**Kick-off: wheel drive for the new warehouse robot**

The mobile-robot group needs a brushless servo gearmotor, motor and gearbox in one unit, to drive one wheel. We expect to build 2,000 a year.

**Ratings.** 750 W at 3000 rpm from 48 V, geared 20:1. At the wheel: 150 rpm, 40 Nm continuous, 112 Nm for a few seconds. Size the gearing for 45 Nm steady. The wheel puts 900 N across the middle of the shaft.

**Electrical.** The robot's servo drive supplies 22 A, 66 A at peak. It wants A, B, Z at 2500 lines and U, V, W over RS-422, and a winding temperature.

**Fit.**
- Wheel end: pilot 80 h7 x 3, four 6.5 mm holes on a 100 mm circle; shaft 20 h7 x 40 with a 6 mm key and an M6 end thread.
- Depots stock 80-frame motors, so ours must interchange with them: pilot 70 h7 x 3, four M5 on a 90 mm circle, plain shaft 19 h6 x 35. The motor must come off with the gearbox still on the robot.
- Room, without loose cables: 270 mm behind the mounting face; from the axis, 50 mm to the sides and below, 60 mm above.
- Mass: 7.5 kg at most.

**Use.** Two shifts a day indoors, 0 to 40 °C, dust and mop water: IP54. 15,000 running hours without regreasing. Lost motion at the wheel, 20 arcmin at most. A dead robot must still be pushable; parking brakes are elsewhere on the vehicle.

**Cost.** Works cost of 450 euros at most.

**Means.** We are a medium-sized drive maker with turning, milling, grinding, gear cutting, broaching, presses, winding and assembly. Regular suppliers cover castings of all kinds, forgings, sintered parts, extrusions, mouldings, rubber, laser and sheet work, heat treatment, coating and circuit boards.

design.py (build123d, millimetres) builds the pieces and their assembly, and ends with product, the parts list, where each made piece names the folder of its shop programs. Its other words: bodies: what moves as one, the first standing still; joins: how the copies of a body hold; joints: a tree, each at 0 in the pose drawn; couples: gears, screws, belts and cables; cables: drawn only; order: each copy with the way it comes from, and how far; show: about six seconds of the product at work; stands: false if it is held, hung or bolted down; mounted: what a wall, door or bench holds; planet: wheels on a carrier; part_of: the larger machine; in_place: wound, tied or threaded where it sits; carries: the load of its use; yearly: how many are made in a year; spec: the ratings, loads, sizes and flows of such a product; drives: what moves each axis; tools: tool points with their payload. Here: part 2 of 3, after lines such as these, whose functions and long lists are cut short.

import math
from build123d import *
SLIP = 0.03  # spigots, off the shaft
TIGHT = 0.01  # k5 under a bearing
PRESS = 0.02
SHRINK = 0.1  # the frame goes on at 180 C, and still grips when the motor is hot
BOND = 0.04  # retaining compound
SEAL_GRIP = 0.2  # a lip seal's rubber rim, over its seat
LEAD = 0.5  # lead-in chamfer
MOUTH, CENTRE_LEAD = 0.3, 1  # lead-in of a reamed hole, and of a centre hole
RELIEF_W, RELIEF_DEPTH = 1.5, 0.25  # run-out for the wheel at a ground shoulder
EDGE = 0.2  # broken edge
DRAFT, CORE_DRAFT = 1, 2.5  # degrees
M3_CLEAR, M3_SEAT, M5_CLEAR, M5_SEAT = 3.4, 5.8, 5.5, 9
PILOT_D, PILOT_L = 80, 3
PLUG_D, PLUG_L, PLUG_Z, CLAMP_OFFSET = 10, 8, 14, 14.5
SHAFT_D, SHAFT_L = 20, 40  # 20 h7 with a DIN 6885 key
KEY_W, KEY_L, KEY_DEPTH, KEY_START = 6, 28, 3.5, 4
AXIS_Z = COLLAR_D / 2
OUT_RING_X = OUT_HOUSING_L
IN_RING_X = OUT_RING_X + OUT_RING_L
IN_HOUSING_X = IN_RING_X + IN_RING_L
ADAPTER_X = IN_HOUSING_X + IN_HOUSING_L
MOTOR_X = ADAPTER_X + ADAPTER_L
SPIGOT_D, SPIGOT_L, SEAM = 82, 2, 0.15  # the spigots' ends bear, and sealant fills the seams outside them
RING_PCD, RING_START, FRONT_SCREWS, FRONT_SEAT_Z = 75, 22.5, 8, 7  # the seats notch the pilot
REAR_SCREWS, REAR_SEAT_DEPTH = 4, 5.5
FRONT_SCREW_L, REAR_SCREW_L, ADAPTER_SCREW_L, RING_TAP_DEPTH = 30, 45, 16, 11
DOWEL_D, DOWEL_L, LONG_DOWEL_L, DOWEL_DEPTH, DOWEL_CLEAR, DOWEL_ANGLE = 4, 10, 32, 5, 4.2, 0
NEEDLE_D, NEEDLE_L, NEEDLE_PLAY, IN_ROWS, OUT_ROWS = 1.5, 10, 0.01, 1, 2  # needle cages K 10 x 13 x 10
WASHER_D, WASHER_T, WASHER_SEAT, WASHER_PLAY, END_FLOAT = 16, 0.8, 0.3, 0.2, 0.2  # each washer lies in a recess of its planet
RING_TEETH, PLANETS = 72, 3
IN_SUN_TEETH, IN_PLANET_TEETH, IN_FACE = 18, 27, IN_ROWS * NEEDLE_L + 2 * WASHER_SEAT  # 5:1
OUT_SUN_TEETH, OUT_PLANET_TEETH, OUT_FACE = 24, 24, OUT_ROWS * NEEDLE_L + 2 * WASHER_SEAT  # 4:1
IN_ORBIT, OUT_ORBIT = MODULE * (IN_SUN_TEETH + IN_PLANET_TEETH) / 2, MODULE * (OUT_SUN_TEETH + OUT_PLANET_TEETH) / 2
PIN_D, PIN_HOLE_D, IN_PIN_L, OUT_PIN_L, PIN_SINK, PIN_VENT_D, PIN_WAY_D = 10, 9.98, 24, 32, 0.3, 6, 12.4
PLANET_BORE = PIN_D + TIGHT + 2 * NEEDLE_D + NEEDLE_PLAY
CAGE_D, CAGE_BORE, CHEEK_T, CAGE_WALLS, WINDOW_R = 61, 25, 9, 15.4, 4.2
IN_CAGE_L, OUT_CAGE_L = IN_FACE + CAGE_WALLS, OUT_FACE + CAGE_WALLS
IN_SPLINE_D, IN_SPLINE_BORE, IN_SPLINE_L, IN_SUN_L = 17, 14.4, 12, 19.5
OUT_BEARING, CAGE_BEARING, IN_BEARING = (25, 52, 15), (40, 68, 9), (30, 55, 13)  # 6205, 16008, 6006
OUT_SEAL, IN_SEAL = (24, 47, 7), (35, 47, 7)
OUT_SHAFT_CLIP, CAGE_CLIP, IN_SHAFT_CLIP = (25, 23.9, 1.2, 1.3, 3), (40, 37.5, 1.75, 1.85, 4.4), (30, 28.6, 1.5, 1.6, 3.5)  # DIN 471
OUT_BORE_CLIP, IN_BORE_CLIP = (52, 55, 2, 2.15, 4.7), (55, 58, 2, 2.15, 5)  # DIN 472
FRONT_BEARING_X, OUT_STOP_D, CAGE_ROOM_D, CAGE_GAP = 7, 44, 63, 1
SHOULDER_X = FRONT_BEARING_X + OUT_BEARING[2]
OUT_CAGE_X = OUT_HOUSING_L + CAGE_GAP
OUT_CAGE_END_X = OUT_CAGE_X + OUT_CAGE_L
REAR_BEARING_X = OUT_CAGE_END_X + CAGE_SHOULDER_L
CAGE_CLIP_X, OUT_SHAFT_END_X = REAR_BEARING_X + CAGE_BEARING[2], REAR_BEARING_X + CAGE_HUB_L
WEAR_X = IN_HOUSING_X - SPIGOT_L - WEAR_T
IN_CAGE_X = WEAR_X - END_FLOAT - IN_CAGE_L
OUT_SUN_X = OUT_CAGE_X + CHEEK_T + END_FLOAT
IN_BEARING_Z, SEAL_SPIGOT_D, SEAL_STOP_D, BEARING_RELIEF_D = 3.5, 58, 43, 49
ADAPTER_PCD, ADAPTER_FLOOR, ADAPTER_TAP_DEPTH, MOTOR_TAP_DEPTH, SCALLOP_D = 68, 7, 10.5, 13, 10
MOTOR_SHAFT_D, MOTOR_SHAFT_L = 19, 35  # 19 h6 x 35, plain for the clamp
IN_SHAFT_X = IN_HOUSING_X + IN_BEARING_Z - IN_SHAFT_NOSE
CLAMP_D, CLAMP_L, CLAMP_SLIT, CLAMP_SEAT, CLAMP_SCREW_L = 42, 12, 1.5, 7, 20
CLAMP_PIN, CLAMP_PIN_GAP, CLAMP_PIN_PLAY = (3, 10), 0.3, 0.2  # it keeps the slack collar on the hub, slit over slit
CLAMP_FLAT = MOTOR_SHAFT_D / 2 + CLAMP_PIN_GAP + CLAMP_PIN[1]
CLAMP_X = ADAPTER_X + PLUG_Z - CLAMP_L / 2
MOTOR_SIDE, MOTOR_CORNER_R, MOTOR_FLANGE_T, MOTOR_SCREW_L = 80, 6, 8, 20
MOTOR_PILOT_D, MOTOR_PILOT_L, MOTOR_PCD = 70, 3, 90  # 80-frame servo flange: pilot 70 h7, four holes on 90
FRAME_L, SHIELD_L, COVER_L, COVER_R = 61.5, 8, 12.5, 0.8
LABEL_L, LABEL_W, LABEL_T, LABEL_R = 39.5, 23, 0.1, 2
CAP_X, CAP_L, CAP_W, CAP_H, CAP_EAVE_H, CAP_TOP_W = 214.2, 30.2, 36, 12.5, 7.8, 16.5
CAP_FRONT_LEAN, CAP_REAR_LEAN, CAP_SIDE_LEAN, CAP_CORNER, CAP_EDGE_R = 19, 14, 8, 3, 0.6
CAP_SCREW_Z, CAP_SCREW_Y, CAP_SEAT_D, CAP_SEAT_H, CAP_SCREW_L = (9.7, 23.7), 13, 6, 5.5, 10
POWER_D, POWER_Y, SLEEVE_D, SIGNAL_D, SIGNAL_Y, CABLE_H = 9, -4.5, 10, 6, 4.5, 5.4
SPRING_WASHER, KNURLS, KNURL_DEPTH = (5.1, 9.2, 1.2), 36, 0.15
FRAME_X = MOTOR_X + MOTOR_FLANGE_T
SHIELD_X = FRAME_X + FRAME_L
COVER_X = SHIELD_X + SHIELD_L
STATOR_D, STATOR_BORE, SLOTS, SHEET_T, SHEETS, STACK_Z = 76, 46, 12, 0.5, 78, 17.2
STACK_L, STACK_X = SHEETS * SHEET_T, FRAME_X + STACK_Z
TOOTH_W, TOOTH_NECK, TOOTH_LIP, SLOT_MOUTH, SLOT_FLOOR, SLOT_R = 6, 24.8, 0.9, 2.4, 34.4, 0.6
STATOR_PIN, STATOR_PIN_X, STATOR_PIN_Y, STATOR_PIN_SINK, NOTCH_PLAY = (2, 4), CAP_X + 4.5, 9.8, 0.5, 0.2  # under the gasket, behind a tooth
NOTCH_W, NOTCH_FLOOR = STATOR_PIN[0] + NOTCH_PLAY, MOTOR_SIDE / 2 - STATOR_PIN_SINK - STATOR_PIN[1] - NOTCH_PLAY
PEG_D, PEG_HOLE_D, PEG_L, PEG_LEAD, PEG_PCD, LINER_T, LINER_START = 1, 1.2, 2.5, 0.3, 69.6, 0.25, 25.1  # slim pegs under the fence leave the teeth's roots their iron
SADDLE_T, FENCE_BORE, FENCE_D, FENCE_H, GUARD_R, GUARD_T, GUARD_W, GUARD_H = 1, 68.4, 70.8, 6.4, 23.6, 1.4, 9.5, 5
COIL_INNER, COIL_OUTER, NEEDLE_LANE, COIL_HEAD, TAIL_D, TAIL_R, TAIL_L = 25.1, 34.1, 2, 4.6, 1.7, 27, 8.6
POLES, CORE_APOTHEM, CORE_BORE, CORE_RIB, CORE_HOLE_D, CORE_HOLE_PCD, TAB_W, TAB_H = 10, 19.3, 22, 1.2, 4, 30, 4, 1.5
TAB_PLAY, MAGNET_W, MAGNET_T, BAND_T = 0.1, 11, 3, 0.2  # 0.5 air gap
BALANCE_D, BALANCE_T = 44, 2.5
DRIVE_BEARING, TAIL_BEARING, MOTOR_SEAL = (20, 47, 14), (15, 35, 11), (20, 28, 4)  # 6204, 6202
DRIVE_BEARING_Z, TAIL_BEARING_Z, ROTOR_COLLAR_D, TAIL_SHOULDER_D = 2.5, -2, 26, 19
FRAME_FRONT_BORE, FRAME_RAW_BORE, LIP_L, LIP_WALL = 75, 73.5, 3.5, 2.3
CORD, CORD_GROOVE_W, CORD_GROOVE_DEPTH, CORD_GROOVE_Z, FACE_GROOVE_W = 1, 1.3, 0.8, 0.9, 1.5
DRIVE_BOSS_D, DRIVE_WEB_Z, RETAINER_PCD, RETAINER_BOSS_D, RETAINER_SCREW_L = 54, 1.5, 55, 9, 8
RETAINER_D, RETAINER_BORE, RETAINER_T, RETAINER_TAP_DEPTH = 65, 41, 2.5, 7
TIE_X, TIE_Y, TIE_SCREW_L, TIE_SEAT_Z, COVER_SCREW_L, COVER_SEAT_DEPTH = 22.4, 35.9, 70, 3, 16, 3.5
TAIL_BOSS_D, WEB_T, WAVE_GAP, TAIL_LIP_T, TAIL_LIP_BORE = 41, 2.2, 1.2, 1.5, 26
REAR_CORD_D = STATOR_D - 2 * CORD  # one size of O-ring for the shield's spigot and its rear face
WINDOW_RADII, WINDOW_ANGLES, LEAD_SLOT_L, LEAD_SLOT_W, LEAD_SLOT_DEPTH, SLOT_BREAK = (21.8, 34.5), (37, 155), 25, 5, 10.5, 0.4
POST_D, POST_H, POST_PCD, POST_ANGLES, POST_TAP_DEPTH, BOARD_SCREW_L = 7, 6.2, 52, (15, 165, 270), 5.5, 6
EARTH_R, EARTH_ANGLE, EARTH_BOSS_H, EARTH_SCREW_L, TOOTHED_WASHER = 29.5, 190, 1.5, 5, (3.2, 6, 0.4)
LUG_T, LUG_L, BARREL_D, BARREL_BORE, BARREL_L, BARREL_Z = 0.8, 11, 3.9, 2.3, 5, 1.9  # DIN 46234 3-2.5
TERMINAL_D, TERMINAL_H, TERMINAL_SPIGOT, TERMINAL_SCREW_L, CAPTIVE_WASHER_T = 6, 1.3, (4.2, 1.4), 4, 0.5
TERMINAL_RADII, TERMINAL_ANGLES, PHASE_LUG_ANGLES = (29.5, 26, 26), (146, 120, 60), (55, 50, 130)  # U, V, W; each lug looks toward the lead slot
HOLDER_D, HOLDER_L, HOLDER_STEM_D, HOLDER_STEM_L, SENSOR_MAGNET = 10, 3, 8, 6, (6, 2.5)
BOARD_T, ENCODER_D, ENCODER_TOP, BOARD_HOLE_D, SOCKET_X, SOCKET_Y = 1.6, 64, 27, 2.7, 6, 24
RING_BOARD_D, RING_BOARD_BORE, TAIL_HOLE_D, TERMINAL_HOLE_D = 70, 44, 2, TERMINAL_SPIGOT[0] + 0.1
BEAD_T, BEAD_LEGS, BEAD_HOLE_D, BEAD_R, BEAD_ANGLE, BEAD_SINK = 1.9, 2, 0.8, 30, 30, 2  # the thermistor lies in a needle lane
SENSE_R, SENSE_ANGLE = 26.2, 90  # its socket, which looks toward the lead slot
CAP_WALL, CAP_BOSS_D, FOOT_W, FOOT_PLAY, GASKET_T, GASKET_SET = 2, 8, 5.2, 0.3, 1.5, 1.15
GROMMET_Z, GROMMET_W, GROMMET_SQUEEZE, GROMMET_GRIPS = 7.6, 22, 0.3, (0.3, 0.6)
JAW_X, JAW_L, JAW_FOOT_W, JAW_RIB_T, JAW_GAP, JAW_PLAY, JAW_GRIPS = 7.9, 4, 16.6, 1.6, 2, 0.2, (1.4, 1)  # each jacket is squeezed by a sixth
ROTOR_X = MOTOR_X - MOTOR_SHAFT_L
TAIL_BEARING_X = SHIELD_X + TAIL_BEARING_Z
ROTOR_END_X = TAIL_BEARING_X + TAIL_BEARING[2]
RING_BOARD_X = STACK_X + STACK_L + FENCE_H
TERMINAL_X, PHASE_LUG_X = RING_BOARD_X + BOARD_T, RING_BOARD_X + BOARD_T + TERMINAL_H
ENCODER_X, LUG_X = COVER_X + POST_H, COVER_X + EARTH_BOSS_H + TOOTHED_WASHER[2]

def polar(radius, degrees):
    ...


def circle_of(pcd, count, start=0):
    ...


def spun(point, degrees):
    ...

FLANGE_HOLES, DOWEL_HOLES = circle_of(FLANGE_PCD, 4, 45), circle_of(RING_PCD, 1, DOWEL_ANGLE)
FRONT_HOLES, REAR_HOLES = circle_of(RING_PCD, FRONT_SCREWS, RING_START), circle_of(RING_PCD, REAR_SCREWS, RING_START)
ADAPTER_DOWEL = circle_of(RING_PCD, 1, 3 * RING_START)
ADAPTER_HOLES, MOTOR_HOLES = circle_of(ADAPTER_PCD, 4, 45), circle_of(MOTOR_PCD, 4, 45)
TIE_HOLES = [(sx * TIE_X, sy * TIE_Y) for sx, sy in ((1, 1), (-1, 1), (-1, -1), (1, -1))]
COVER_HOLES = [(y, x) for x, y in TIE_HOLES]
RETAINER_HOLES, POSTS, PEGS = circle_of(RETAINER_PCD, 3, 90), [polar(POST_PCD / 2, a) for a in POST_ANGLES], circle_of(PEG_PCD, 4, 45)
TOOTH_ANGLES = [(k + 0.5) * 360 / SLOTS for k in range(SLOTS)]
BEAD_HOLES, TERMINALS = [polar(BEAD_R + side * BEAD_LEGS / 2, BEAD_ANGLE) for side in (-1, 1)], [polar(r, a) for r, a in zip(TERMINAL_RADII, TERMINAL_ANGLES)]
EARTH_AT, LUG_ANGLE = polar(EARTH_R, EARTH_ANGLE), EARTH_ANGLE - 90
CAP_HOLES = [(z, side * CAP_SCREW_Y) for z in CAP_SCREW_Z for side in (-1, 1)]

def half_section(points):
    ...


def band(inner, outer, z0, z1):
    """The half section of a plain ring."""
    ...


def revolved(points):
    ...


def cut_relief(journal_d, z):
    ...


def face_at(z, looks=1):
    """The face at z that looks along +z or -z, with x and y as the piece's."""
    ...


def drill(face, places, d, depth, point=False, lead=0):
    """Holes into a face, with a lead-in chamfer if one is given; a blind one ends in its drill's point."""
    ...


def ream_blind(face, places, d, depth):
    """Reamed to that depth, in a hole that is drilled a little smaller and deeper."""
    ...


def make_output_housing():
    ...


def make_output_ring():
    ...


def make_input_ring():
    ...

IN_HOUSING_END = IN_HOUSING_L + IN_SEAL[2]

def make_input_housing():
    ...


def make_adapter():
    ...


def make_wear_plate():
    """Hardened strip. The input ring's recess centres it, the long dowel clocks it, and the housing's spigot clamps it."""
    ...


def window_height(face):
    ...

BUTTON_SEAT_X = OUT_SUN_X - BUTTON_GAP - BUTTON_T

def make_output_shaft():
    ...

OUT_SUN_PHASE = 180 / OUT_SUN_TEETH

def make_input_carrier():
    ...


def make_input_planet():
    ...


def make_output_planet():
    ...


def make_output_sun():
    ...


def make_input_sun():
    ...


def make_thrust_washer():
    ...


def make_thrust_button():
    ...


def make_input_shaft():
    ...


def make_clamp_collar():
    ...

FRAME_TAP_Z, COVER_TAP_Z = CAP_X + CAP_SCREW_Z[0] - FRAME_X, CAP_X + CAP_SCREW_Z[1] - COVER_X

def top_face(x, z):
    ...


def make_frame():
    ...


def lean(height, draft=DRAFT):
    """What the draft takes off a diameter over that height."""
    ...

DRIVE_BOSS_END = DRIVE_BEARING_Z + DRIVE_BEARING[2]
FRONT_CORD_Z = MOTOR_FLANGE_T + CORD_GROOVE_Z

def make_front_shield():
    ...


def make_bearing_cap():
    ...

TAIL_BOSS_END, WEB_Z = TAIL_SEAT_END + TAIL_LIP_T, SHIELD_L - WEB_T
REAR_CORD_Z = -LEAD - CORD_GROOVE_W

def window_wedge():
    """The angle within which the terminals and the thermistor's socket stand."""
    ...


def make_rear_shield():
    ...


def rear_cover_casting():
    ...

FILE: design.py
def make_rear_cover():
    with BuildPart() as cover:
        add(rear_cover_casting())
        drill(face_at(COVER_L), COVER_HOLES, M3_CLEAR, COVER_L)
        drill(face_at(COVER_L), COVER_HOLES, M3_SEAT, COVER_SEAT_DEPTH)
        drill(top_face, [(side * CAP_SCREW_Y, COVER_TAP_Z) for side in (-1, 1)], 3, 8)
    return cover.part


def make_nameplate():
    with BuildPart() as label:
        with BuildSketch():
            RectangleRounded(LABEL_L, LABEL_W, LABEL_R)
        extrude(amount=LABEL_T)
    return label.part


# ---------------------------------------------------------------- cable outlet (x along the motor, z up)
def run(height, degrees):
    return height * math.tan(math.radians(degrees))


def cap_plan(z, wall=0.0):
    """The cap's outline at height z, or that of the room inside a wall."""
    front, rear, side = run(z, CAP_FRONT_LEAN) + wall, CAP_L - run(z, CAP_REAR_LEAN) - wall, CAP_W / 2 - run(z, CAP_SIDE_LEAN) - wall
    return [(front, -side), (rear - CAP_CORNER, -side), (rear, CAP_CORNER - side), (rear, side - CAP_CORNER), (rear - CAP_CORNER, side), (front, side)]


def cap_body(wall=0.0):
    """A leaning block under a hipped roof."""
    eave_y, top = CAP_W / 2 - run(CAP_EAVE_H, CAP_SIDE_LEAN), CAP_H - wall
    slope = (CAP_H - CAP_EAVE_H) / (eave_y - CAP_TOP_W / 2)
    ridge = CAP_TOP_W / 2 - wall * (math.hypot(1, slope) - 1) / slope
    with BuildPart() as body:
        for z in (0, CAP_H):
            with BuildSketch(Plane.XY.offset(z)):
                Polygon(*cap_plan(z, wall), align=None)
        loft(ruled=True)
        with BuildSketch(Plane.YZ):
            Polygon((-ridge - top / slope, 0), (ridge + top / slope, 0), (ridge, top), (-ridge, top), align=None)
        extrude(amount=CAP_L, mode=Mode.INTERSECT)
        fillet(body.edges().filter_by_position(Axis.Z, EDGE, CAP_H), CAP_EDGE_R)
    return body.part


CABLE_WAYS, ARCH_PLAY = ((POWER_Y, POWER_D), (SIGNAL_Y, SIGNAL_D)), 0.4


def screw_lands(width):
    """A round-ended strip from each screw out past the cap's side."""
    with BuildSketch() as lands:
        with Locations(*[(x, y + math.copysign(CAP_BOSS_D / 2, y)) for x, y in CAP_HOLES]):
            SlotCenterToCenter(CAP_BOSS_D, width, rotation=90)
    return lands.sketch


def cap_hollow(squeeze=0.0):
    """The room between the walls and the screw bosses, or a rubber that is so much larger all round."""
    with BuildPart() as hollow:
        add(cap_body(CAP_WALL - squeeze))
        bosses = screw_lands(CAP_BOSS_D + lean(CAP_H) - 2 * squeeze).moved(Pos(0, 0, CAP_H))
        extrude(bosses, amount=-CAP_H - 1, taper=DRAFT, mode=Mode.SUBTRACT)
    return hollow.part


def cap_room():
    """The hollow inside, and the two arches in the front wall."""
    with BuildPart() as room:
        add(cap_hollow())
        with BuildSketch(Plane.YZ):
            for y, d in CABLE_WAYS:
                with Locations((y, CABLE_H)):
                    Circle((d + ARCH_PLAY) / 2)
                    Trapezoid(d + ARCH_PLAY + lean(CABLE_H), CABLE_H, 90 - DRAFT, align=(Align.CENTER, Align.MAX))
        extrude(amount=run(CAP_H, CAP_FRONT_LEAN) + CAP_WALL)
    return room.part


CAP_SCREW_WAY = [(0, -GASKET_SET), (M3_CLEAR, -GASKET_SET), (M3_CLEAR, 0), (M3_CLEAR + lean(CAP_SEAT_H), CAP_SEAT_H),
                 (CAP_SEAT_D - lean(CAP_H - CAP_SEAT_H), CAP_SEAT_H), (CAP_SEAT_D, CAP_H), (0, CAP_H)]


def cut_cable_ways(grips):
    """A way for each jacket, so much smaller than it."""
    for (y, d), grip in zip(CABLE_WAYS, grips):
        add(Pos(0, y, CABLE_H) * Rot(0, 90, 0) * revolved(band(0, d - grip, 0, CAP_L)), mode=Mode.SUBTRACT)


def cap_rib():
    """The cable clamp's upper jaw, between the two front screws."""
    with BuildPart() as rib:
        with BuildSketch(Plane.XY.offset(CABLE_H + JAW_GAP / 2)):
            with Locations((CAP_SCREW_Z[0], 0)):
                Rectangle(JAW_RIB_T, GROMMET_W)
        extrude(amount=CAP_H / 2, taper=-DRAFT)
        add(cap_hollow(), mode=Mode.INTERSECT)
        cut_cable_ways(JAW_GRIPS)
    return rib.part


def make_cable_cap():
    with BuildPart() as screw_way:
        revolve(half_section(CAP_SCREW_WAY), Axis.Z)
    with BuildPart() as cap:
        add(cap_body())
        add(cap_room(), mode=Mode.SUBTRACT)
        add(cap_rib())
        with BuildSketch():  # four feet carry the screws' load, and set the gasket's squeeze
            add(screw_lands(FOOT_W))
            Polygon(*cap_plan(0), align=None, mode=Mode.INTERSECT)
        extrude(amount=-GASKET_SET)
        with Locations(*CAP_HOLES):
            add(screw_way.part, mode=Mode.SUBTRACT)
    return cap.part


def make_cable_clamp():
    """The lower jaw. It stands on the frame; its ends fork round the cap's front bosses, which take a pull on the cables."""
    middle = (POWER_Y + POWER_D / 2 + SIGNAL_Y - SIGNAL_D / 2) / 2
    with BuildPart() as jaw:
        with BuildSketch():
            with Locations((JAW_X + JAW_L / 2, 0)):
                Rectangle(JAW_L, GROMMET_W)
            add(screw_lands(CAP_BOSS_D + 2 * JAW_PLAY), mode=Mode.SUBTRACT)
        extrude(amount=CABLE_H - JAW_GAP / 2, taper=DRAFT)
        with Locations((JAW_X + JAW_L / 2, 0, 0)):
            Box(JAW_L, JAW_FOOT_W, GASKET_SET, align=(Align.CENTER, Align.CENTER, Align.MAX))
        with Locations((CAP_SCREW_Z[0], middle, CABLE_H - JAW_GAP / 2)):  # a post parts the cables, and meets the cap's rib
            Box(JAW_RIB_T, JAW_RIB_T, JAW_GAP, align=(Align.CENTER, Align.CENTER, Align.MIN))
        cut_cable_ways(JAW_GRIPS)
    return jaw.part


GASKET_WINDOW_L, GASKET_WINDOW_W = 20, 8  # over the lead slot, and wider toward the cables
GASKET_WINDOW_X = SHIELD_X + (SHIELD_L + LEAD_SLOT_W - GASKET_WINDOW_W) / 2 - CAP_X


def gasket_outline():
    """It runs inside the cap's feet, so that the screws stand outside the seal."""
    with BuildSketch() as outline:
        Polygon(*cap_plan(0), align=None)
        add(screw_lands(FOOT_W + FOOT_PLAY), mode=Mode.SUBTRACT)
    return outline.sketch


def gasket_window():
    with BuildSketch() as window:
        with Locations((GASKET_WINDOW_X, 0)):
            SlotOverall(GASKET_WINDOW_L, GASKET_WINDOW_W, rotation=90)
        with Locations((JAW_X - JAW_PLAY, 0)):  # the cable clamp's foot
            Rectangle(2 * JAW_L, JAW_FOOT_W + 2 * JAW_PLAY, align=(Align.MIN, Align.CENTER))
    return window.sketch


def make_gasket():
    with BuildPart() as gasket:
        with BuildSketch():
            add(gasket_outline())
            add(gasket_window(), mode=Mode.SUBTRACT)
        extrude(amount=GASKET_T)
    return gasket.part


def make_grommet():
    """The cap's front wall, roof and screw bosses press it onto the gasket, and round both jackets."""
    with BuildPart() as grommet:
        Box(GROMMET_Z, GROMMET_W, CAP_H, align=(Align.MIN, Align.CENTER, Align.MIN))
        add(cap_hollow(GROMMET_SQUEEZE), mode=Mode.INTERSECT)
        cut_cable_ways(GROMMET_GRIPS)
    return grommet.part


# ---------------------------------------------------------------- stator
HALF_SLOT = 180 / SLOTS


def slot_points():
    """A winding slot that lies on +x, from one side of its mouth round to the other."""
    mouth, lip = SLOT_MOUTH / 2, STATOR_BORE / 2 + TOOTH_LIP
    floor_u = (SLOT_FLOOR - TOOTH_W / 2 * math.sin(math.radians(HALF_SLOT))) / math.cos(math.radians(HALF_SLOT))
    side = [(STATOR_BORE / 2 - 1, -mouth), (lip, -mouth), spun((TOOTH_NECK, TOOTH_W / 2), -HALF_SLOT), spun((floor_u, TOOTH_W / 2), -HALF_SLOT)]
    return side + [(x, -y) for x, y in side[::-1]]


def slot_sketch():
    with BuildSketch() as slot:
        Polygon(*slot_points(), align=None)
        fillet(slot.vertices().group_by(Axis.X)[-1], SLOT_R)
    return slot.sketch


def make_stator_lamination():
    """The frame is shrunk onto the pack. Its pin runs in the notch, which brings the terminals under the rear shield's window."""
    with BuildPart() as lamination:
        with BuildSketch():
            Circle((STATOR_D + SHRINK) / 2)
            Circle(STATOR_BORE / 2, mode=Mode.SUBTRACT)
            with PolarLocations(0, SLOTS):
                add(slot_sketch(), mode=Mode.SUBTRACT)
            with Locations(*PEGS):
                Circle(PEG_HOLE_D / 2, mode=Mode.SUBTRACT)
            with Locations((STATOR_PIN_Y, NOTCH_FLOOR)):
                Rectangle(NOTCH_W, STATOR_PIN[1], align=(Align.CENTER, Align.MIN), mode=Mode.SUBTRACT)
        extrude(amount=SHEET_T)
    return lamination.part


def make_slot_liner():
    with BuildPart() as liner:
        with BuildSketch():
            add(slot_sketch())
            offset(slot_sketch(), -LINER_T, mode=Mode.SUBTRACT)
            Polygon((0, 0), spun((LINER_START, TOOTH_W / 2 - 1), -HALF_SLOT), spun((LINER_START, TOOTH_W / 2 + 1), -HALF_SLOT),
                    spun((LINER_START, -TOOTH_W / 2 - 1), HALF_SLOT), spun((LINER_START, 1 - TOOTH_W / 2), HALF_SLOT), align=None, mode=Mode.SUBTRACT)
        extrude(amount=STACK_L)
    return liner.part


def make_end_insulator():
    """A saddle on each tooth's end, between an outer fence and a guard at the bore."""
    with BuildPart() as insulator:
        slant = lean(FENCE_H)
        revolve(half_section([(FENCE_BORE, 0), (FENCE_D, 0), (FENCE_D - slant, FENCE_H), (FENCE_BORE + slant, FENCE_H)]), Axis.Z)
        with BuildSketch():
            with PolarLocations(GUARD_R + GUARD_T / 2, SLOTS, HALF_SLOT):
                Rectangle((FENCE_BORE + FENCE_D) / 4 - GUARD_R - GUARD_T / 2, TOOTH_W + 2 * LINER_T, align=(Align.MIN, Align.CENTER))
        extrude(amount=SADDLE_T)
        with BuildSketch():
            with PolarLocations(GUARD_R + GUARD_T / 2, SLOTS, HALF_SLOT):
                Rectangle(GUARD_T, GUARD_W)
        extrude(amount=GUARD_H, taper=DRAFT)
        with Locations(*PEGS):
            Cylinder(PEG_D / 2, PEG_L, align=(Align.CENTER, Align.CENTER, Align.MAX))
        chamfer(insulator.edges().group_by(Axis.Z)[0], PEG_LEAD)
    return insulator.part


def make_coil_pair():
    """Two neighbouring teeth, wound in opposite senses in one run: 17 turns each of two 0.8 strands, beside a free lane for the needle."""
    with BuildPart() as coil:
        for u in (COIL_INNER, COIL_OUTER):
            half = run(u, HALF_SLOT) - NEEDLE_LANE / 2 / math.cos(math.radians(HALF_SLOT))
            build = min(half - TOOTH_W / 2 - LINER_T, COIL_HEAD)
            with BuildSketch(Plane.YZ.offset(u)):
                with Locations((0, STACK_L / 2)):
                    RectangleRounded(2 * half, STACK_L + 2 * (SADDLE_T + build), build + 0.5)
        loft(ruled=True)
        with Locations((0, 0, STACK_L / 2)):
            Cylinder(COIL_OUTER, 2 * STACK_L, rotation=(0, 0, 180), mode=Mode.INTERSECT)
            Box(STATOR_D, TOOTH_W + 2 * LINER_T, STACK_L + 2 * SADDLE_T, mode=Mode.SUBTRACT)
        with Locations((TAIL_R, 0, STACK_L + TAIL_L)):
            Cylinder(TAIL_D / 2, TAIL_L - 2 * SADDLE_T, align=(Align.CENTER, Align.CENTER, Align.MAX))
    with BuildPart() as pair:
        with PolarLocations(0, 2, -HALF_SLOT, 4 * HALF_SLOT):
            add(coil.part)
        with Locations((TAIL_R + 2, 0, STACK_L + 3)):
            Cylinder(TAIL_D / 2, 2 * TOOTH_W, rotation=(90, 0, 0))
    return pair.part


def make_connection_board():
    with BuildPart() as board:
        revolve(half_section(band(RING_BOARD_BORE, RING_BOARD_D, 0, BOARD_T)), Axis.Z)
        drill(face_at(BOARD_T), [polar(TAIL_R, a) for a in TOOTH_ANGLES], TAIL_HOLE_D, BOARD_T)
        drill(face_at(BOARD_T), TERMINALS, TERMINAL_HOLE_D, BOARD_T)
        drill(face_at(BOARD_T), BEAD_HOLES, BEAD_HOLE_D, BOARD_T)
    return board.part


INSULATING_D, INSULATING_BORE, EARTH_WAY_D = 69, 43, 5  # the earth screw's tip passes through


def make_insulating_ring():
    with BuildPart() as ring:
        with BuildSketch():
            Circle(INSULATING_D / 2)
            Circle(INSULATING_BORE / 2, mode=Mode.SUBTRACT)
            add(window_wedge(), mode=Mode.SUBTRACT)
            with Locations(EARTH_AT):
                Circle(EARTH_WAY_D / 2, mode=Mode.SUBTRACT)
        extrude(amount=LINER_T)
    return ring.part


# ---------------------------------------------------------------- rotor and encoder
def rotor_points():
    """Ten flats for the magnets, with a rib between each two."""
    seat = MAGNET_W / 2 + 0.1
    pole = [(CORE_APOTHEM, -seat), (CORE_APOTHEM, seat), (CORE_APOTHEM + CORE_RIB, seat), spun((CORE_APOTHEM + CORE_RIB, -seat), 360 / POLES)]
    return [spun(p, 360 * k / POLES) for k in range(POLES) for p in pole]


def make_rotor_lamination():
    with BuildPart() as lamination:
        with BuildSketch():
            Polygon(*rotor_points(), align=None)
            Circle(CORE_BORE / 2, mode=Mode.SUBTRACT)
            with Locations((-CORE_BORE / 2, 0)):
                Rectangle(2 * TAB_H, TAB_W - TAB_PLAY)
            with Locations(*circle_of(CORE_HOLE_PCD, POLES // 2)):
                Circle(CORE_HOLE_D / 2, mode=Mode.SUBTRACT)
        extrude(amount=SHEET_T)
    return lamination.part


ROTOR_L, CORE_Z, SEAT_Z = ROTOR_END_X - ROTOR_X, STACK_X - ROTOR_X, STACK_X - BALANCE_T - ROTOR_X
SEAL_TRACK_Z, ROTOR_COLLAR_Z, TAIL_JOURNAL_Z = MOTOR_SHAFT_L - MOTOR_PILOT_L - 1, MOTOR_SHAFT_L + DRIVE_BOSS_END, TAIL_BEARING_X - ROTOR_X
MOTOR_SHAFT = [
    (0, 0), (MOTOR_SHAFT_D - TIGHT, 0, 1), (MOTOR_SHAFT_D - TIGHT, SEAL_TRACK_Z), (DRIVE_BEARING[0] + TIGHT, SEAL_TRACK_Z + 1),
    (DRIVE_BEARING[0] + TIGHT, ROTOR_COLLAR_Z), (ROTOR_COLLAR_D, ROTOR_COLLAR_Z, LEAD), (ROTOR_COLLAR_D, SEAT_Z, EDGE), (CORE_BORE - BOND, SEAT_Z),
    (CORE_BORE - BOND, CORE_Z + STACK_L + BALANCE_T), (TAIL_SHOULDER_D, TAIL_JOURNAL_Z), (TAIL_BEARING[0] + TIGHT, TAIL_JOURNAL_Z),
    (TAIL_BEARING[0] + TIGHT, ROTOR_L, LEAD), (0, ROTOR_L)]
TAB_WAY = (CORE_Z - TAB_W / 2 - 0.1, STACK_L + 2 * TAB_W, TAB_W, TAB_H + 0.2)


def make_motor_shaft():
    with BuildPart() as shaft:
        revolve(half_section(MOTOR_SHAFT), Axis.Z)
        cut_relief(DRIVE_BEARING[0], ROTOR_COLLAR_Z - RELIEF_W)
        cut_relief(TAIL_BEARING[0], TAIL_JOURNAL_Z)
        with BuildSketch(Plane.YZ.offset(TAB_WAY[3] - CORE_BORE / 2)):  # for the laminations' tabs
            with Locations((0, TAB_WAY[0] + TAB_WAY[1] / 2)):
                SlotOverall(TAB_WAY[1], TAB_W, rotation=90)
        extrude(amount=-CORE_BORE / 2, mode=Mode.SUBTRACT)
        ream_blind(face_at(ROTOR_L), [(0, 0)], HOLDER_STEM_D, HOLDER_STEM_L + 1)
    return shaft.part


BALANCE_RING = [(CORE_BORE, 0, MOUTH), (BALANCE_D, 0), (BALANCE_D, BALANCE_T), (CORE_BORE, BALANCE_T, MOUTH)]


def make_balance_ring():
    """One on each end of the core, where it also stops the magnets."""
    with BuildPart() as ring:
        revolve(half_section(BALANCE_RING), Axis.Z)
    return ring.part


def make_magnet():
    with BuildPart() as magnet:
        with BuildSketch():
            Circle(CORE_APOTHEM + MAGNET_T)
            with Locations((CORE_APOTHEM, 0)):
                Rectangle(2 * MAGNET_T, MAGNET_W, align=(Align.MIN, Align.CENTER), mode=Mode.INTERSECT)
        extrude(amount=STACK_L)
    return magnet.part


HOLDER = [(0, -HOLDER_STEM_L), (HOLDER_STEM_D - BOND, -HOLDER_STEM_L, LEAD), (HOLDER_STEM_D - BOND, 0), (HOLDER_D, 0), (HOLDER_D, HOLDER_L, EDGE),
          (SENSOR_MAGNET[0] + 0.1, HOLDER_L, EDGE), (SENSOR_MAGNET[0] + 0.1, HOLDER_L - SENSOR_MAGNET[1]), (0, HOLDER_L - SENSOR_MAGNET[1])]


def make_magnet_holder():
    with BuildPart() as holder:
        revolve(half_section(HOLDER), Axis.Z)
    return holder.part


def make_encoder_board():
    with BuildPart() as board:
        with BuildSketch():
            Circle(ENCODER_D / 2)
            with Locations((0, ENCODER_TOP)):
                Rectangle(ENCODER_D, ENCODER_D, align=(Align.CENTER, Align.MIN), mode=Mode.SUBTRACT)
            with Locations(*POSTS):
                Circle(BOARD_HOLE_D / 2, mode=Mode.SUBTRACT)
        extrude(amount=BOARD_T)
    return board.part


# ---------------------------------------------------------------- bought parts
def cap_screw(d, length):
    """ISO 4762."""
    head, key = {2.5: (4.5, 2), 3: (5.5, 2.5), 5: (8.5, 4)}[d]
    with BuildPart() as screw:
        revolve(half_section([(0, -length), (d, -length, 0.12 * d), (d, 0), (head, 0), (head, d, 0.1 * d), (0, d)]), Axis.Z)
        with BuildSketch(Plane.XY.offset(d)):
            RegularPolygon(key / 2, 6, major_radius=False)
        extrude(amount=-0.55 * d, mode=Mode.SUBTRACT)
    return screw.part


def make_motor_screw():
    """ISO 4762 M5 with a knurled head."""
    with BuildPart() as screw:
        add(cap_screw(5, MOTOR_SCREW_L))
        with BuildSketch():
            with PolarLocations(screw.part.bounding_box().max.X, KNURLS):
                RegularPolygon(KNURL_DEPTH, 4)
        extrude(amount=5, mode=Mode.SUBTRACT)
    return screw.part


def make_countersunk_screw():
    """ISO 10642 M3."""
    with BuildPart() as screw:
        revolve(half_section([(0, -RETAINER_SCREW_L), (3, -RETAINER_SCREW_L, 0.36), (3, -1.86), (6.72, 0), (0, 0)]), Axis.Z)
        with BuildSketch():
            RegularPolygon(1, 6, major_radius=False)
        extrude(amount=-1.1, mode=Mode.SUBTRACT)
    return screw.part


def pan_screw(d, length):
    """ISO 7045."""
    head, high = {2.5: (5, 2.1), 3: (5.6, 2.4)}[d]
    with BuildPart() as screw:
        revolve(half_section([(0, -length), (d, -length, 0.12 * d), (d, 0), (head, 0), (head, high, -0.5 * high), (0, high)]), Axis.Z)
        with BuildSketch(Plane.XY.offset(high)):
            Rectangle(d, 0.25 * d)
            Rectangle(0.25 * d, d)
        extrude(amount=-0.55 * high, mode=Mode.SUBTRACT)
    return screw.part


def make_terminal_screw():
    """M3, with a captive lock washer whose underside is at z = 0."""
    with BuildPart() as screw:
        revolve(half_section(band(0, TERMINAL_D, 0, CAPTIVE_WASHER_T)), Axis.Z)
        with Locations((0, 0, CAPTIVE_WASHER_T)):
            add(pan_screw(3, TERMINAL_SCREW_L))
    return screw.part


def make_phase_terminal():
    """A brass nut whose spigot is soldered into the board, which lies under z = 0."""
    spigot_d, spigot_l = TERMINAL_SPIGOT
    return revolved([(3, -spigot_l), (spigot_d, -spigot_l, EDGE), (spigot_d, 0), (TERMINAL_D, 0), (TERMINAL_D, TERMINAL_H), (3, TERMINAL_H)])


def make_access_plug():
    """DIN 906."""
    with BuildPart() as plug:
        revolve(half_section([(0, -PLUG_L), (PLUG_D, -PLUG_L, 0.6), (PLUG_D, 0, 0.6), (0, 0)]), Axis.Z)
        with BuildSketch():
            RegularPolygon(PLUG_D / 4, 6, major_radius=False)
        extrude(amount=-4, mode=Mode.SUBTRACT)
    return plug.part


def pin(d, length):
    return revolved([(0, 0), (d, 0, 0.08 * d), (d, length, 0.08 * d), (0, length)])


def spring_pin(d, length):
    """ISO 8752; its outer end is at z = 0."""
    with BuildPart() as sleeve:
        revolve(half_section([(0.6 * d, -length), (d + PRESS, -length, 0.1 * d), (d + PRESS, 0, 0.1 * d), (0.6 * d, 0)]), Axis.Z)
        Box(d, 0.1 * d, length, align=(Align.MIN, Align.CENTER, Align.MAX), mode=Mode.SUBTRACT)
    return sleeve.part


def inner_ring(bore, outside, width):
    split = bore + 0.32 * (outside - bore)
    race = [(split, 0.3 * width), (split - 2.4, 0.4 * width), (split - 2.4, 0.6 * width), (split, 0.7 * width)]
    return revolved([(bore, 0, 0.6), (split, 0), *race, (split, width), (bore, width, 0.6)])

def outer_ring(bore, outside, width):
    """With the balls, cage and shields."""
    split = bore + 0.32 * (outside - bore) + 0.6
    balls = [(split, 0.7 * width + 0.06), (split - 2.94, 0.6 * width), (split - 2.94, 0.4 * width), (split, 0.3 * width - 0.06)]
    return revolved([(split, 0), (outside, 0, 0.6), (outside, width, 0.6), (split, width), *balls])


def needle_cage():
    return revolved(band(PIN_D + PRESS, PLANET_BORE - SLIP, END_FLOAT / 2, NEEDLE_L - END_FLOAT / 2))


def lip_seal(shaft, outside, width):
    """Rubber covered; its back is at z = 0, and its lip looks along +z."""
    return revolved([(shaft + 1.5, 0), (outside + SEAL_GRIP, 0, 0.6), (outside + SEAL_GRIP, width, 0.6), (outside - 3, width), (outside - 3, 1.5), (shaft + 4, 1.5),
                     (shaft + 4, width - 1), (shaft + 1, width - 1), (shaft - 0.3, width - 2), (shaft + 1.5, 1.5)])


def circlip(seat, groove, thickness, _, width):
    way = 1 if groove < seat else -1
    eye = groove / 2 + way * (0.5 * width + 0.9)
    lugs = [polar(eye, 90 + side * math.degrees((0.5 * width + 1.5) / eye)) for side in (-1, 1)]
    with BuildPart() as clip:
        with BuildSketch():
            Circle(max(groove / 2, groove / 2 + way * width))
            Circle(min(groove / 2, groove / 2 + way * width), mode=Mode.SUBTRACT)
            Rectangle(3, seat, align=(Align.CENTER, Align.MIN), mode=Mode.SUBTRACT)
            with Locations(*lugs):
                Circle(0.5 * width + 0.6)
                Circle(1, mode=Mode.SUBTRACT)
        extrude(amount=thickness)
    return clip.part


def make_key():
    with BuildPart() as key:
        with BuildSketch():
            SlotOverall(KEY_L, KEY_W)
        extrude(amount=KEY_W)
        chamfer(key.edges().filter_by(Plane.XY), 0.3)
    return key.part


def o_ring(bore):
    with BuildPart() as ring:
        Torus((bore + CORD) / 2, CORD / 2)
    return ring.part


def make_spring_washer():
    with BuildPart() as washer:
        revolve(half_section(band(SPRING_WASHER[0], SPRING_WASHER[1], 0, SPRING_WASHER[2])), Axis.Z, revolution_arc=352)
    return washer.part


WAVE_BORE, WAVE_D, WAVE_T, WAVE_PRELOAD = 28, 34, 0.4, 0.2


def make_wave_washer():
    rise = (WAVE_GAP + WAVE_PRELOAD - WAVE_T) / 2
    wave = lambda d: Edge.make_spline([Vector(*polar(d / 2, a), rise * (1 + math.cos(math.radians(3 * a)))) for a in range(0, 360, 15)], periodic=True)
    with BuildPart() as washer:
        add(Solid.extrude(Face.make_surface_from_curves(wave(WAVE_BORE), wave(WAVE_D)), (0, 0, WAVE_T)))
    return washer.part


def make_thermistor():
    with BuildPart() as thermistor:
        with BuildSketch():
            SlotOverall(3.2, BEAD_T)
        extrude(amount=3)
        with Locations((-BEAD_LEGS / 2, 0), (BEAD_LEGS / 2, 0)):
            Cylinder(0.25, TAIL_L + BEAD_SINK, align=(Align.CENTER, Align.CENTER, Align.MIN))
    return thermistor.part


def ring_lug():
    with BuildPart() as lug:
        with BuildSketch():
            Circle(3)
            Rectangle(LUG_L - BARREL_L, BARREL_D, align=(Align.MIN, Align.CENTER))
            Circle(1.6, mode=Mode.SUBTRACT)
        extrude(amount=LUG_T)
        with BuildSketch(Plane.YZ.offset(LUG_L)):
            with Locations((0, BARREL_Z)):
                Circle(BARREL_D / 2)
                Circle(BARREL_BORE / 2, mode=Mode.SUBTRACT)
        extrude(amount=-BARREL_L)
    return lug.part


def make_toothed_washer():
    bore, outside, thickness = TOOTHED_WASHER
    with BuildPart() as washer:
        with BuildSketch():
            Circle(outside / 2)
            Circle(bore / 2, mode=Mode.SUBTRACT)
            with PolarLocations(outside / 2, 6):
                Rectangle(1.4, 1.2, mode=Mode.SUBTRACT)
        extrude(amount=thickness)
    return washer.part


SOCKET_SIZE, ENCODER_PLUG_SIZE = (20.75, 4.1, 4.25), (17.5, 5.7, 2.8)  # JST GH, 14 ways


def make_encoder_socket():
    with BuildPart() as socket:
        Box(*SOCKET_SIZE, align=(Align.CENTER, Align.CENTER, Align.MIN))
        with Locations((0, 0.6 - SOCKET_SIZE[1] / 2, 0.6)):
            Box(*ENCODER_PLUG_SIZE, align=(Align.CENTER, Align.MIN, Align.MIN), mode=Mode.SUBTRACT)
            Box(5, ENCODER_PLUG_SIZE[1], ENCODER_PLUG_SIZE[2] + 0.4, align=(Align.CENTER, Align.MIN, Align.MIN), mode=Mode.SUBTRACT)
    return socket.part


def make_encoder_plug():
    with BuildPart() as plug:
        with Locations((0, 0.6 - SOCKET_SIZE[1] / 2, 0.6)):
            Box(*ENCODER_PLUG_SIZE, align=(Align.CENTER, Align.MIN, Align.MIN))
            Box(5, ENCODER_PLUG_SIZE[1], ENCODER_PLUG_SIZE[2] + 0.4, align=(Align.CENTER, Align.MIN, Align.MIN))  # key
    return plug.part


SENSE_SOCKET_SIZE, SENSE_PLUG_SIZE, SENSE_KEY_SIZE = (6.1, 6.75, 2), (6, 4.5, 1.4), (3.5, 2.85, 0.3)  # Molex Pico-Lock 1.5, 2 ways
SENSE_PITCH, SENSE_REACH, SENSE_WIRE_H = 1.5, 4.5, 1  # the plug's end from the socket's middle, and its wires above the board


def make_thermistor_plug():
    with BuildPart() as plug:
        with Locations((SENSE_REACH, 0, SENSE_WIRE_H)):
            Box(*SENSE_PLUG_SIZE, align=(Align.MAX, Align.CENTER, Align.CENTER))
        with Locations((SENSE_REACH, 0, SENSE_SOCKET_SIZE[2])):
            Box(*SENSE_KEY_SIZE, align=(Align.MAX, Align.CENTER, Align.MAX))
    return plug.part


def make_thermistor_socket():
    with BuildPart() as socket:
        Box(*SENSE_SOCKET_SIZE, align=(Align.CENTER, Align.CENTER, Align.MIN))
        add(make_thermistor_plug(), mode=Mode.SUBTRACT)
    return socket.part


def cable_plug(d, length, ways, pitch_d, contact_d):
    """A round plug with a keyway; the cable enters at z = 0."""
    with BuildPart() as plug:
        revolve(half_section([(0, 0), (0.6 * d, 0, LEAD), (0.7 * d, 0.3 * length), (0.9 * d, 0.3 * length, LEAD), (0.9 * d, 0.6 * length), (d, 0.6 * length, LEAD),
                              (d, 0.85 * length, LEAD), (0.7 * d, 0.85 * length), (0.7 * d, length, LEAD), (0, length)]), Axis.Z)
        drill(face_at(length), circle_of(pitch_d, ways, 180 / ways), contact_d, 8)
        with Locations((0.35 * d, 0, length)):
            Box(2, 2, 0.3 * length, mode=Mode.SUBTRACT)
    return plug.part


# ---------------------------------------------------------------- places
def at(x, where=(0, 0), turn=0, flip=False):
    """A piece's place at station x, off the axis by where; flip turns its z toward the output."""
    return Plane.YZ.offset(x).location * Pos(where[0], where[1] + AXIS_Z) * Rot(0, 0, turn) * Rot(0, 180 * flip, 0)


def point(x, y=0, up=0):
    return [round(x, 3), round(y, 3), round(AXIS_Z + up, 3)]


TRAIN, OUT_TRAIN = 90, 75  # where each stage's first planet stands; the key lies opposite the output's
IN_ANGLES, OUT_ANGLES = ([first + 360 * k / PLANETS for k in range(PLANETS)] for first in (TRAIN, OUT_TRAIN))
IN_PLANET_X, OUT_PLANET_X = (x + CHEEK_T + WASHER_T - WASHER_SEAT + END_FLOAT / 2 for x in (IN_CAGE_X, OUT_CAGE_X))
STAGES = {"Output": (OUT_CAGE_X, OUT_PLANET_X, OUT_FACE, OUT_ORBIT, OUT_ANGLES), "Input": (IN_CAGE_X, IN_PLANET_X, IN_FACE, IN_ORBIT, IN_ANGLES)}
TOP_Z = AXIS_Z + MOTOR_SIDE / 2
CAP_Z = TOP_Z + GASKET_SET
POWER_PLUG, SIGNAL_PLUG = (24, 52, 4, 9, 2.5), (20, 46, 17, 10.5, 1)
POWER_PLUG_AT, SIGNAL_PLUG_AT = (109, 66, POWER_PLUG[0] / 2), (109, 90, SIGNAL_PLUG[0] / 2)

if __name__ == "__main__":
    stator_sheet, rotor_sheet, liner, coil_pair, magnet = make_stator_lamination(), make_rotor_lamination(), make_slot_liner(), make_coil_pair(), make_magnet()
    in_planet, out_planet, washer, insulator = make_input_planet(), make_output_planet(), make_thrust_washer(), make_end_insulator()
    needles, balance_ring, dowel, housing_ring = needle_cage(), make_balance_ring(), pin(DOWEL_D, DOWEL_L), o_ring(REAR_CORD_D)
    lug, motor_screw = ring_lug(), make_motor_screw()
    encoder_place, sense_place = at(ENCODER_X, flip=True), at(TERMINAL_X, polar(SENSE_R, SENSE_ANGLE), SENSE_ANGLE)
    assembly = Compound(children=[
        at(0) * make_output_housing(),  # Output housing-1
        at(OUT_RING_X) * make_output_ring(),  # Output ring-1
        at(IN_RING_X) * make_input_ring(),  # Input ring-1
        at(IN_HOUSING_X) * make_input_housing(),  # Input housing-1
        at(ADAPTER_X) * make_adapter(),  # Adapter-1
        at(WEAR_X) * make_wear_plate(),  # Wear plate-1
        at(OUT_RING_X + SPIGOT_L - DOWEL_DEPTH, DOWEL_HOLES[0]) * dowel,  # Dowel-1
        at(ADAPTER_X - DOWEL_DEPTH, ADAPTER_DOWEL[0]) * dowel,  # Dowel-2
        at(IN_RING_X - SPIGOT_L - DOWEL_DEPTH, DOWEL_HOLES[0]) * pin(DOWEL_D, LONG_DOWEL_L),  # Long dowel-1
        *[at(FRONT_SEAT_Z, p, flip=True) * cap_screw(5, FRONT_SCREW_L) for p in FRONT_HOLES],  # Front ring screw
        *[at(ADAPTER_X - REAR_SEAT_DEPTH, p) * cap_screw(5, REAR_SCREW_L) for p in REAR_HOLES],  # Rear ring screw
        *[at(ADAPTER_X + ADAPTER_FLOOR, p) * cap_screw(5, ADAPTER_SCREW_L) for p in ADAPTER_HOLES],  # Adapter screw
        Pos(ADAPTER_X + PLUG_Z, 0.3 - MOTOR_SIDE / 2, AXIS_Z + CLAMP_OFFSET) * Rot(90, 0, 0) * make_access_plug(),  # Access plug-1
        at(-PILOT_L) * lip_seal(*OUT_SEAL),  # Output seal-1
        at(IN_HOUSING_X + IN_HOUSING_END, flip=True) * lip_seal(*IN_SEAL),  # Input seal-1
        at(FRONT_BEARING_X) * outer_ring(*OUT_BEARING),  # Output bearing outer-1
        at(FRONT_BEARING_X) * inner_ring(*OUT_BEARING),  # Output bearing inner-1
        at(REAR_BEARING_X) * outer_ring(*CAGE_BEARING),  # Cage bearing outer-1
        at(REAR_BEARING_X) * inner_ring(*CAGE_BEARING),  # Cage bearing inner-1
        at(CAGE_CLIP_X, turn=OUT_TRAIN + 90) * circlip(*CAGE_CLIP),  # Cage circlip-1
        at(SHOULDER_X) * circlip(*OUT_BORE_CLIP),  # Output bore circlip-1
        at(FRONT_BEARING_X - OUT_SHAFT_CLIP[2]) * circlip(*OUT_SHAFT_CLIP),  # Output shaft circlip-1
        at(0, turn=OUT_TRAIN) * make_output_shaft(),  # Output shaft-1
        at(KEY_START + KEY_L / 2 - SHAFT_L, polar(KEY_DEPTH - SHAFT_D / 2, OUT_TRAIN), OUT_TRAIN) * Rot(0, -90, 0) * make_key(),  # Key-1
        at(BUTTON_SEAT_X) * make_thrust_button(),  # Thrust button-1
        *[at(OUT_PLANET_X, polar(OUT_ORBIT, a), a) * out_planet for a in OUT_ANGLES],  # Output planet
        *[at(OUT_PLANET_X + WASHER_SEAT + row * NEEDLE_L, polar(OUT_ORBIT, a)) * needles for a in OUT_ANGLES for row in range(OUT_ROWS)],  # Output needles
        *[at(OUT_CAGE_END_X - PIN_SINK - OUT_PIN_L, polar(OUT_ORBIT, a)) * pin(PIN_D + TIGHT, OUT_PIN_L) for a in OUT_ANGLES],  # Output pin
        at(OUT_SUN_X, turn=TRAIN + OUT_SUN_PHASE) * make_output_sun(),  # Output sun-1
        at(IN_CAGE_X, turn=TRAIN) * make_input_carrier(),  # Input carrier-1
        *[at(IN_PLANET_X, polar(IN_ORBIT, a), a) * in_planet for a in IN_ANGLES],  # Input planet
        *[at(IN_PLANET_X + WASHER_SEAT, polar(IN_ORBIT, a)) * needles for a in IN_ANGLES],  # Input needles
        *[at(IN_CAGE_X + IN_CAGE_L - PIN_SINK - IN_PIN_L, polar(IN_ORBIT, a)) * pin(PIN_D + TIGHT, IN_PIN_L) for a in IN_ANGLES],  # Input pin
        *[at(x + CHEEK_T + z, polar(orbit, a)) * washer for x, _, face, orbit, angles in STAGES.values() for a in angles for z in (0, window_height(face) - WASHER_T)],  # Thrust washer
        at(IN_SHAFT_X - IN_SUN_L, turn=TRAIN) * make_input_sun(),  # Input sun-1
        at(IN_SHAFT_X, turn=TRAIN) * make_input_shaft(),  # Input shaft-1
        at(IN_HOUSING_X + IN_BEARING_Z) * outer_ring(*IN_BEARING),  # Input bearing outer-1
        at(IN_HOUSING_X + IN_BEARING_Z) * inner_ring(*IN_BEARING),  # Input bearing inner-1
        at(IN_HOUSING_X + IN_BEARING_Z - IN_BORE_CLIP[2]) * circlip(*IN_BORE_CLIP),  # Input bore circlip-1
        at(IN_HOUSING_X + IN_BEARING_Z - IN_SHAFT_CLIP[2]) * circlip(*IN_SHAFT_CLIP),  # Input shaft circlip-1
        at(CLAMP_X) * make_clamp_collar(),  # Clamp collar-1
        Pos(ADAPTER_X + PLUG_Z, 0, AXIS_Z - CLAMP_FLAT) * Rot(180, 0, 0) * spring_pin(*CLAMP_PIN),  # Spring pin-1
        Pos(ADAPTER_X + PLUG_Z, -CLAMP_SEAT, AXIS_Z + CLAMP_OFFSET) * Rot(90, 0, 0) * cap_screw(5, CLAMP_SCREW_L),  # Clamp screw-1
        *[at(FRAME_X, p) * make_spring_washer() for p in MOTOR_HOLES],  # Spring washer
        *[at(FRAME_X + SPRING_WASHER[2], p) * motor_screw for p in MOTOR_HOLES],  # Motor screw
        at(MOTOR_X) * make_front_shield(),  # Front shield-1
        at(FRAME_X) * make_frame(),  # Frame-1
        Pos(STATOR_PIN_X, STATOR_PIN_Y, TOP_Z - STATOR_PIN_SINK) * spring_pin(*STATOR_PIN),  # Stator pin-1
        at(SHIELD_X) * make_rear_shield(),  # Rear shield-1
        at(COVER_X) * make_rear_cover(),  # Rear cover-1
        at(MOTOR_X - MOTOR_PILOT_L) * lip_seal(*MOTOR_SEAL),  # Motor seal-1
        at(MOTOR_X + FRONT_CORD_Z + CORD_GROOVE_W / 2) * o_ring(FRAME_FRONT_BORE - 2 * CORD),  # Front O-ring-1
        *[at(x) * housing_ring for x in (SHIELD_X + REAR_CORD_Z + CORD_GROOVE_W / 2, COVER_X - CORD_GROOVE_DEPTH / 2)],  # Rear O-ring
        at(MOTOR_X + DRIVE_BEARING_Z) * outer_ring(*DRIVE_BEARING),  # Drive bearing outer-1
        at(MOTOR_X + DRIVE_BEARING_Z) * inner_ring(*DRIVE_BEARING),  # Drive bearing inner-1
        at(TAIL_BEARING_X) * outer_ring(*TAIL_BEARING),  # Tail bearing outer-1
        at(TAIL_BEARING_X) * inner_ring(*TAIL_BEARING),  # Tail bearing inner-1
        at(ROTOR_END_X - WAVE_PRELOAD / 2) * make_wave_washer(),  # Wave washer-1
        at(MOTOR_X + DRIVE_BOSS_END) * make_bearing_cap(),  # Bearing cap-1
        *[at(MOTOR_X + DRIVE_BOSS_END + RETAINER_T, p) * make_countersunk_screw() for p in RETAINER_HOLES],  # Bearing cap screw
        *[at(SHIELD_X + TIE_SEAT_Z, p) * cap_screw(3, TIE_SCREW_L) for p in TIE_HOLES],  # Tie screw
        *[at(COVER_X + COVER_L - COVER_SEAT_DEPTH, p) * cap_screw(3, COVER_SCREW_L) for p in COVER_HOLES],  # Cover screw
        *[at(STACK_X + k * SHEET_T) * stator_sheet for k in range(SHEETS)],  # Stator lamination
        *[at(STACK_X, turn=360 * k / SLOTS) * liner for k in range(SLOTS)],  # Slot liner
        *[at(x, flip=flip) * insulator for x, flip in ((STACK_X, True), (STACK_X + STACK_L, False))],  # End insulator
        *[at(STACK_X, turn=720 * k / SLOTS) * coil_pair for k in range(SLOTS // 2)],  # Coil pair
        at(STACK_X + STACK_L - BEAD_SINK, polar(BEAD_R, BEAD_ANGLE), BEAD_ANGLE) * make_thermistor(),  # Thermistor-1
        at(RING_BOARD_X) * make_connection_board(),  # Connection board-1
        *[at(TERMINAL_X, p) * make_phase_terminal() for p in TERMINALS],  # Phase terminal
        *[at(PHASE_LUG_X, p, a) * lug for p, a in zip(TERMINALS, PHASE_LUG_ANGLES)],  # Phase lug
        *[at(PHASE_LUG_X + LUG_T, p) * make_terminal_screw() for p in TERMINALS],  # Terminal screw
        sense_place * make_thermistor_socket(),  # Thermistor socket-1
        sense_place * make_thermistor_plug(),  # Thermistor plug-1
        at(SHIELD_X + WEB_Z - LINER_T) * make_insulating_ring(),  # Insulating ring-1
        at(ROTOR_X, turn=TRAIN) * make_motor_shaft(),  # Motor shaft-1
        *[at(STACK_X + k * SHEET_T, turn=TRAIN) * rotor_sheet for k in range(SHEETS)],  # Rotor lamination
        *[at(STACK_X, turn=TRAIN + 360 * k / POLES) * magnet for k in range(POLES)],  # Magnet
        at(STACK_X) * revolved(band(2 * (CORE_APOTHEM + MAGNET_T), 2 * (CORE_APOTHEM + MAGNET_T + BAND_T), 0, STACK_L)),  # Rotor band-1
        *[at(x) * balance_ring for x in (STACK_X - BALANCE_T, STACK_X + STACK_L)],  # Balance ring
        at(ROTOR_END_X) * make_magnet_holder(),  # Magnet holder-1
        at(ROTOR_END_X + HOLDER_L - SENSOR_MAGNET[1]) * revolved([(0, 0), (SENSOR_MAGNET[0], 0, EDGE), (*SENSOR_MAGNET, EDGE), (0, SENSOR_MAGNET[1])]),  # Encoder magnet-1
        at(ENCODER_X + BOARD_T, flip=True) * make_encoder_board(),  # Encoder board-1
        encoder_place * Pos(-SOCKET_X, SOCKET_Y) * make_encoder_socket(),  # Encoder socket-1
        encoder_place * Pos(-SOCKET_X, SOCKET_Y) * make_encoder_plug(),  # Encoder plug-1
        *[at(ENCODER_X + BOARD_T, p) * pan_screw(2.5, BOARD_SCREW_L) for p in POSTS],  # Board screw
        at(COVER_X + EARTH_BOSS_H, EARTH_AT) * make_toothed_washer(),  # Earth washer-1
        at(LUG_X, EARTH_AT, LUG_ANGLE) * lug,  # Earth lug-1
        at(LUG_X + LUG_T, EARTH_AT) * pan_screw(3, EARTH_SCREW_L),  # Earth screw-1
        Pos(CAP_X, 0, TOP_Z - (GASKET_T - GASKET_SET) / 2) * make_gasket(),  # Gasket-1
        Pos(CAP_X, 0, CAP_Z) * make_grommet(),  # Grommet-1
        Pos(CAP_X, 0, CAP_Z) * make_cable_clamp(),  # Cable clamp-1
        Pos(CAP_X, 0, CAP_Z) * make_cable_cap(),  # Cable cap-1
        *[Pos(CAP_X + x, y, CAP_Z + CAP_SEAT_H) * cap_screw(3, CAP_SCREW_L) for x, y in CAP_HOLES],  # Cap screw
        Pos(FRAME_X + 0.3 + LABEL_L / 2, 0, TOP_Z) * make_nameplate(),  # Nameplate-1
        Pos(POWER_PLUG_AT) * Rot(0, -90, 0) * cable_plug(*POWER_PLUG),  # Power plug-1
        Pos(SIGNAL_PLUG_AT) * Rot(0, -90, 0) * cable_plug(*SIGNAL_PLUG),  # Signal plug-1
    ])


# ---------------------------------------------------------------- product
def copies(name, count, first=1):
    return [f"{name}-{k}" for k in range(first, first + count)]


def made(material, finish, **more):
    return {"material": material, "finish": finish, **more}


def bought(name, material, finish, **more):
    return {"bought": name, "material": material, "finish": finish, **more}


def screw(name):
    return {"bought": name, "finish": "blackened steel"}


def put(names, way, travel):
    return {"put": [names] if isinstance(names, str) else names, "from": list(way), "travel": travel}


def group(name, *steps):
    return {"group": name, "steps": list(steps)}


def hinge(name, on, where=(0, 0), x=0):
    return {"name": name, "type": "hinge", "on": on, "moves": name, "at": point(x, *where), "axis": [1, 0, 0]}


FRONT, REAR, ABOVE, BELOW, NEAR = (-1, 0, 0), (1, 0, 0), (0, 0, 1), (0, 0, -1), (0, -1, 0)
ALLOY, GEAR_STEEL, TOUGH_STEEL, SHEET_STEEL = "aluminium 6061-T6", "case-hardening steel 16MnCr5", "alloy steel 42CrMo4", "electrical steel M400-50A"
STATOR_SHEETS, ROTOR_SHEETS = copies("Stator lamination", SHEETS), copies("Rotor lamination", SHEETS)
LINERS, COILS, MAGNETS = copies("Slot liner", SLOTS), copies("Coil pair", SLOTS // 2), copies("Magnet", POLES)
WASHERS = {"Output": copies("Thrust washer", 2 * PLANETS), "Input": copies("Thrust washer", 2 * PLANETS, 2 * PLANETS + 1)}
NEEDLES = {"Output": copies("Output needles", OUT_ROWS * PLANETS), "Input": copies("Input needles", IN_ROWS * PLANETS)}
CAGES = {"Output": ("Output shaft-1", "output"), "Input": ("Input carrier-1", "carrier")}
MADE = {
    "Output housing": made(ALLOY, "aluminium"), "Input housing": made(ALLOY, "aluminium"), "Adapter": made(ALLOY, "aluminium"),
    "Output ring": made(TOUGH_STEEL, "blackened steel"), "Input ring": made(TOUGH_STEEL, "blackened steel"),
    "Output shaft": made(TOUGH_STEEL, "steel"), "Input carrier": made(TOUGH_STEEL, "steel"), "Input shaft": made(TOUGH_STEEL, "steel"),
    "Output sun": made(GEAR_STEEL, "steel"), "Input sun": made(GEAR_STEEL, "steel"),
    "Output planet": made(GEAR_STEEL, "steel"), "Input planet": made(GEAR_STEEL, "steel"),
    "Thrust washer": made("spring steel", "steel"), "Wear plate": made("spring steel", "steel"),
    "Thrust button": made("phosphor bronze", "bronze"), "Clamp collar": made("steel C45", "blackened steel"),
    "Front shield": made("aluminium A380", "black paint"), "Rear shield": made("aluminium A380", "black paint"),
    "Rear cover": made("aluminium A380", "black paint"), "Frame": made("aluminium 6063-T6", "black paint"),
    "Bearing cap": made("mild steel S235", "zinc steel"), "Motor shaft": made("steel C45", "steel"), "Magnet holder": made("brass C360", "brass"),
    "Stator lamination": made(SHEET_STEEL, "steel"), "Rotor lamination": made(SHEET_STEEL, "steel"),
    "End insulator": made("PBT-GF30 V0", "#e8e0c8 plastic"),
    "Slot liner": made("PET", "white plastic"), "Insulating ring": made("PET", "white plastic"),  # a class F laminate on a PET core
    "Connection board": made("FR4", "green plastic"), "Encoder board": made("FR4", "green plastic"),
    "Cable cap": made("PA6-GF30", "#26292b plastic"), "Grommet": made("rubber NBR", "black rubber"), "Gasket": made("rubber NBR", "black rubber"),
    "Nameplate": made("PET", "#d5dde6 plastic"), "Cable clamp": made("PA6-GF30", "#26292b plastic"), "Balance ring": made("brass C360", "brass"),
}
BOUGHT = {
    **{f"{name} bearing {ring}": {"bought": f"BEARING {size}"} for name, size in (("Output", 6205), ("Drive", 6204), ("Tail", 6202)) for ring in ("inner", "outer")},
    "Input bearing inner": bought("ball bearing 6006-2Z, 30 x 55 x 13", "bearing steel 100Cr6", "steel", grams=40),
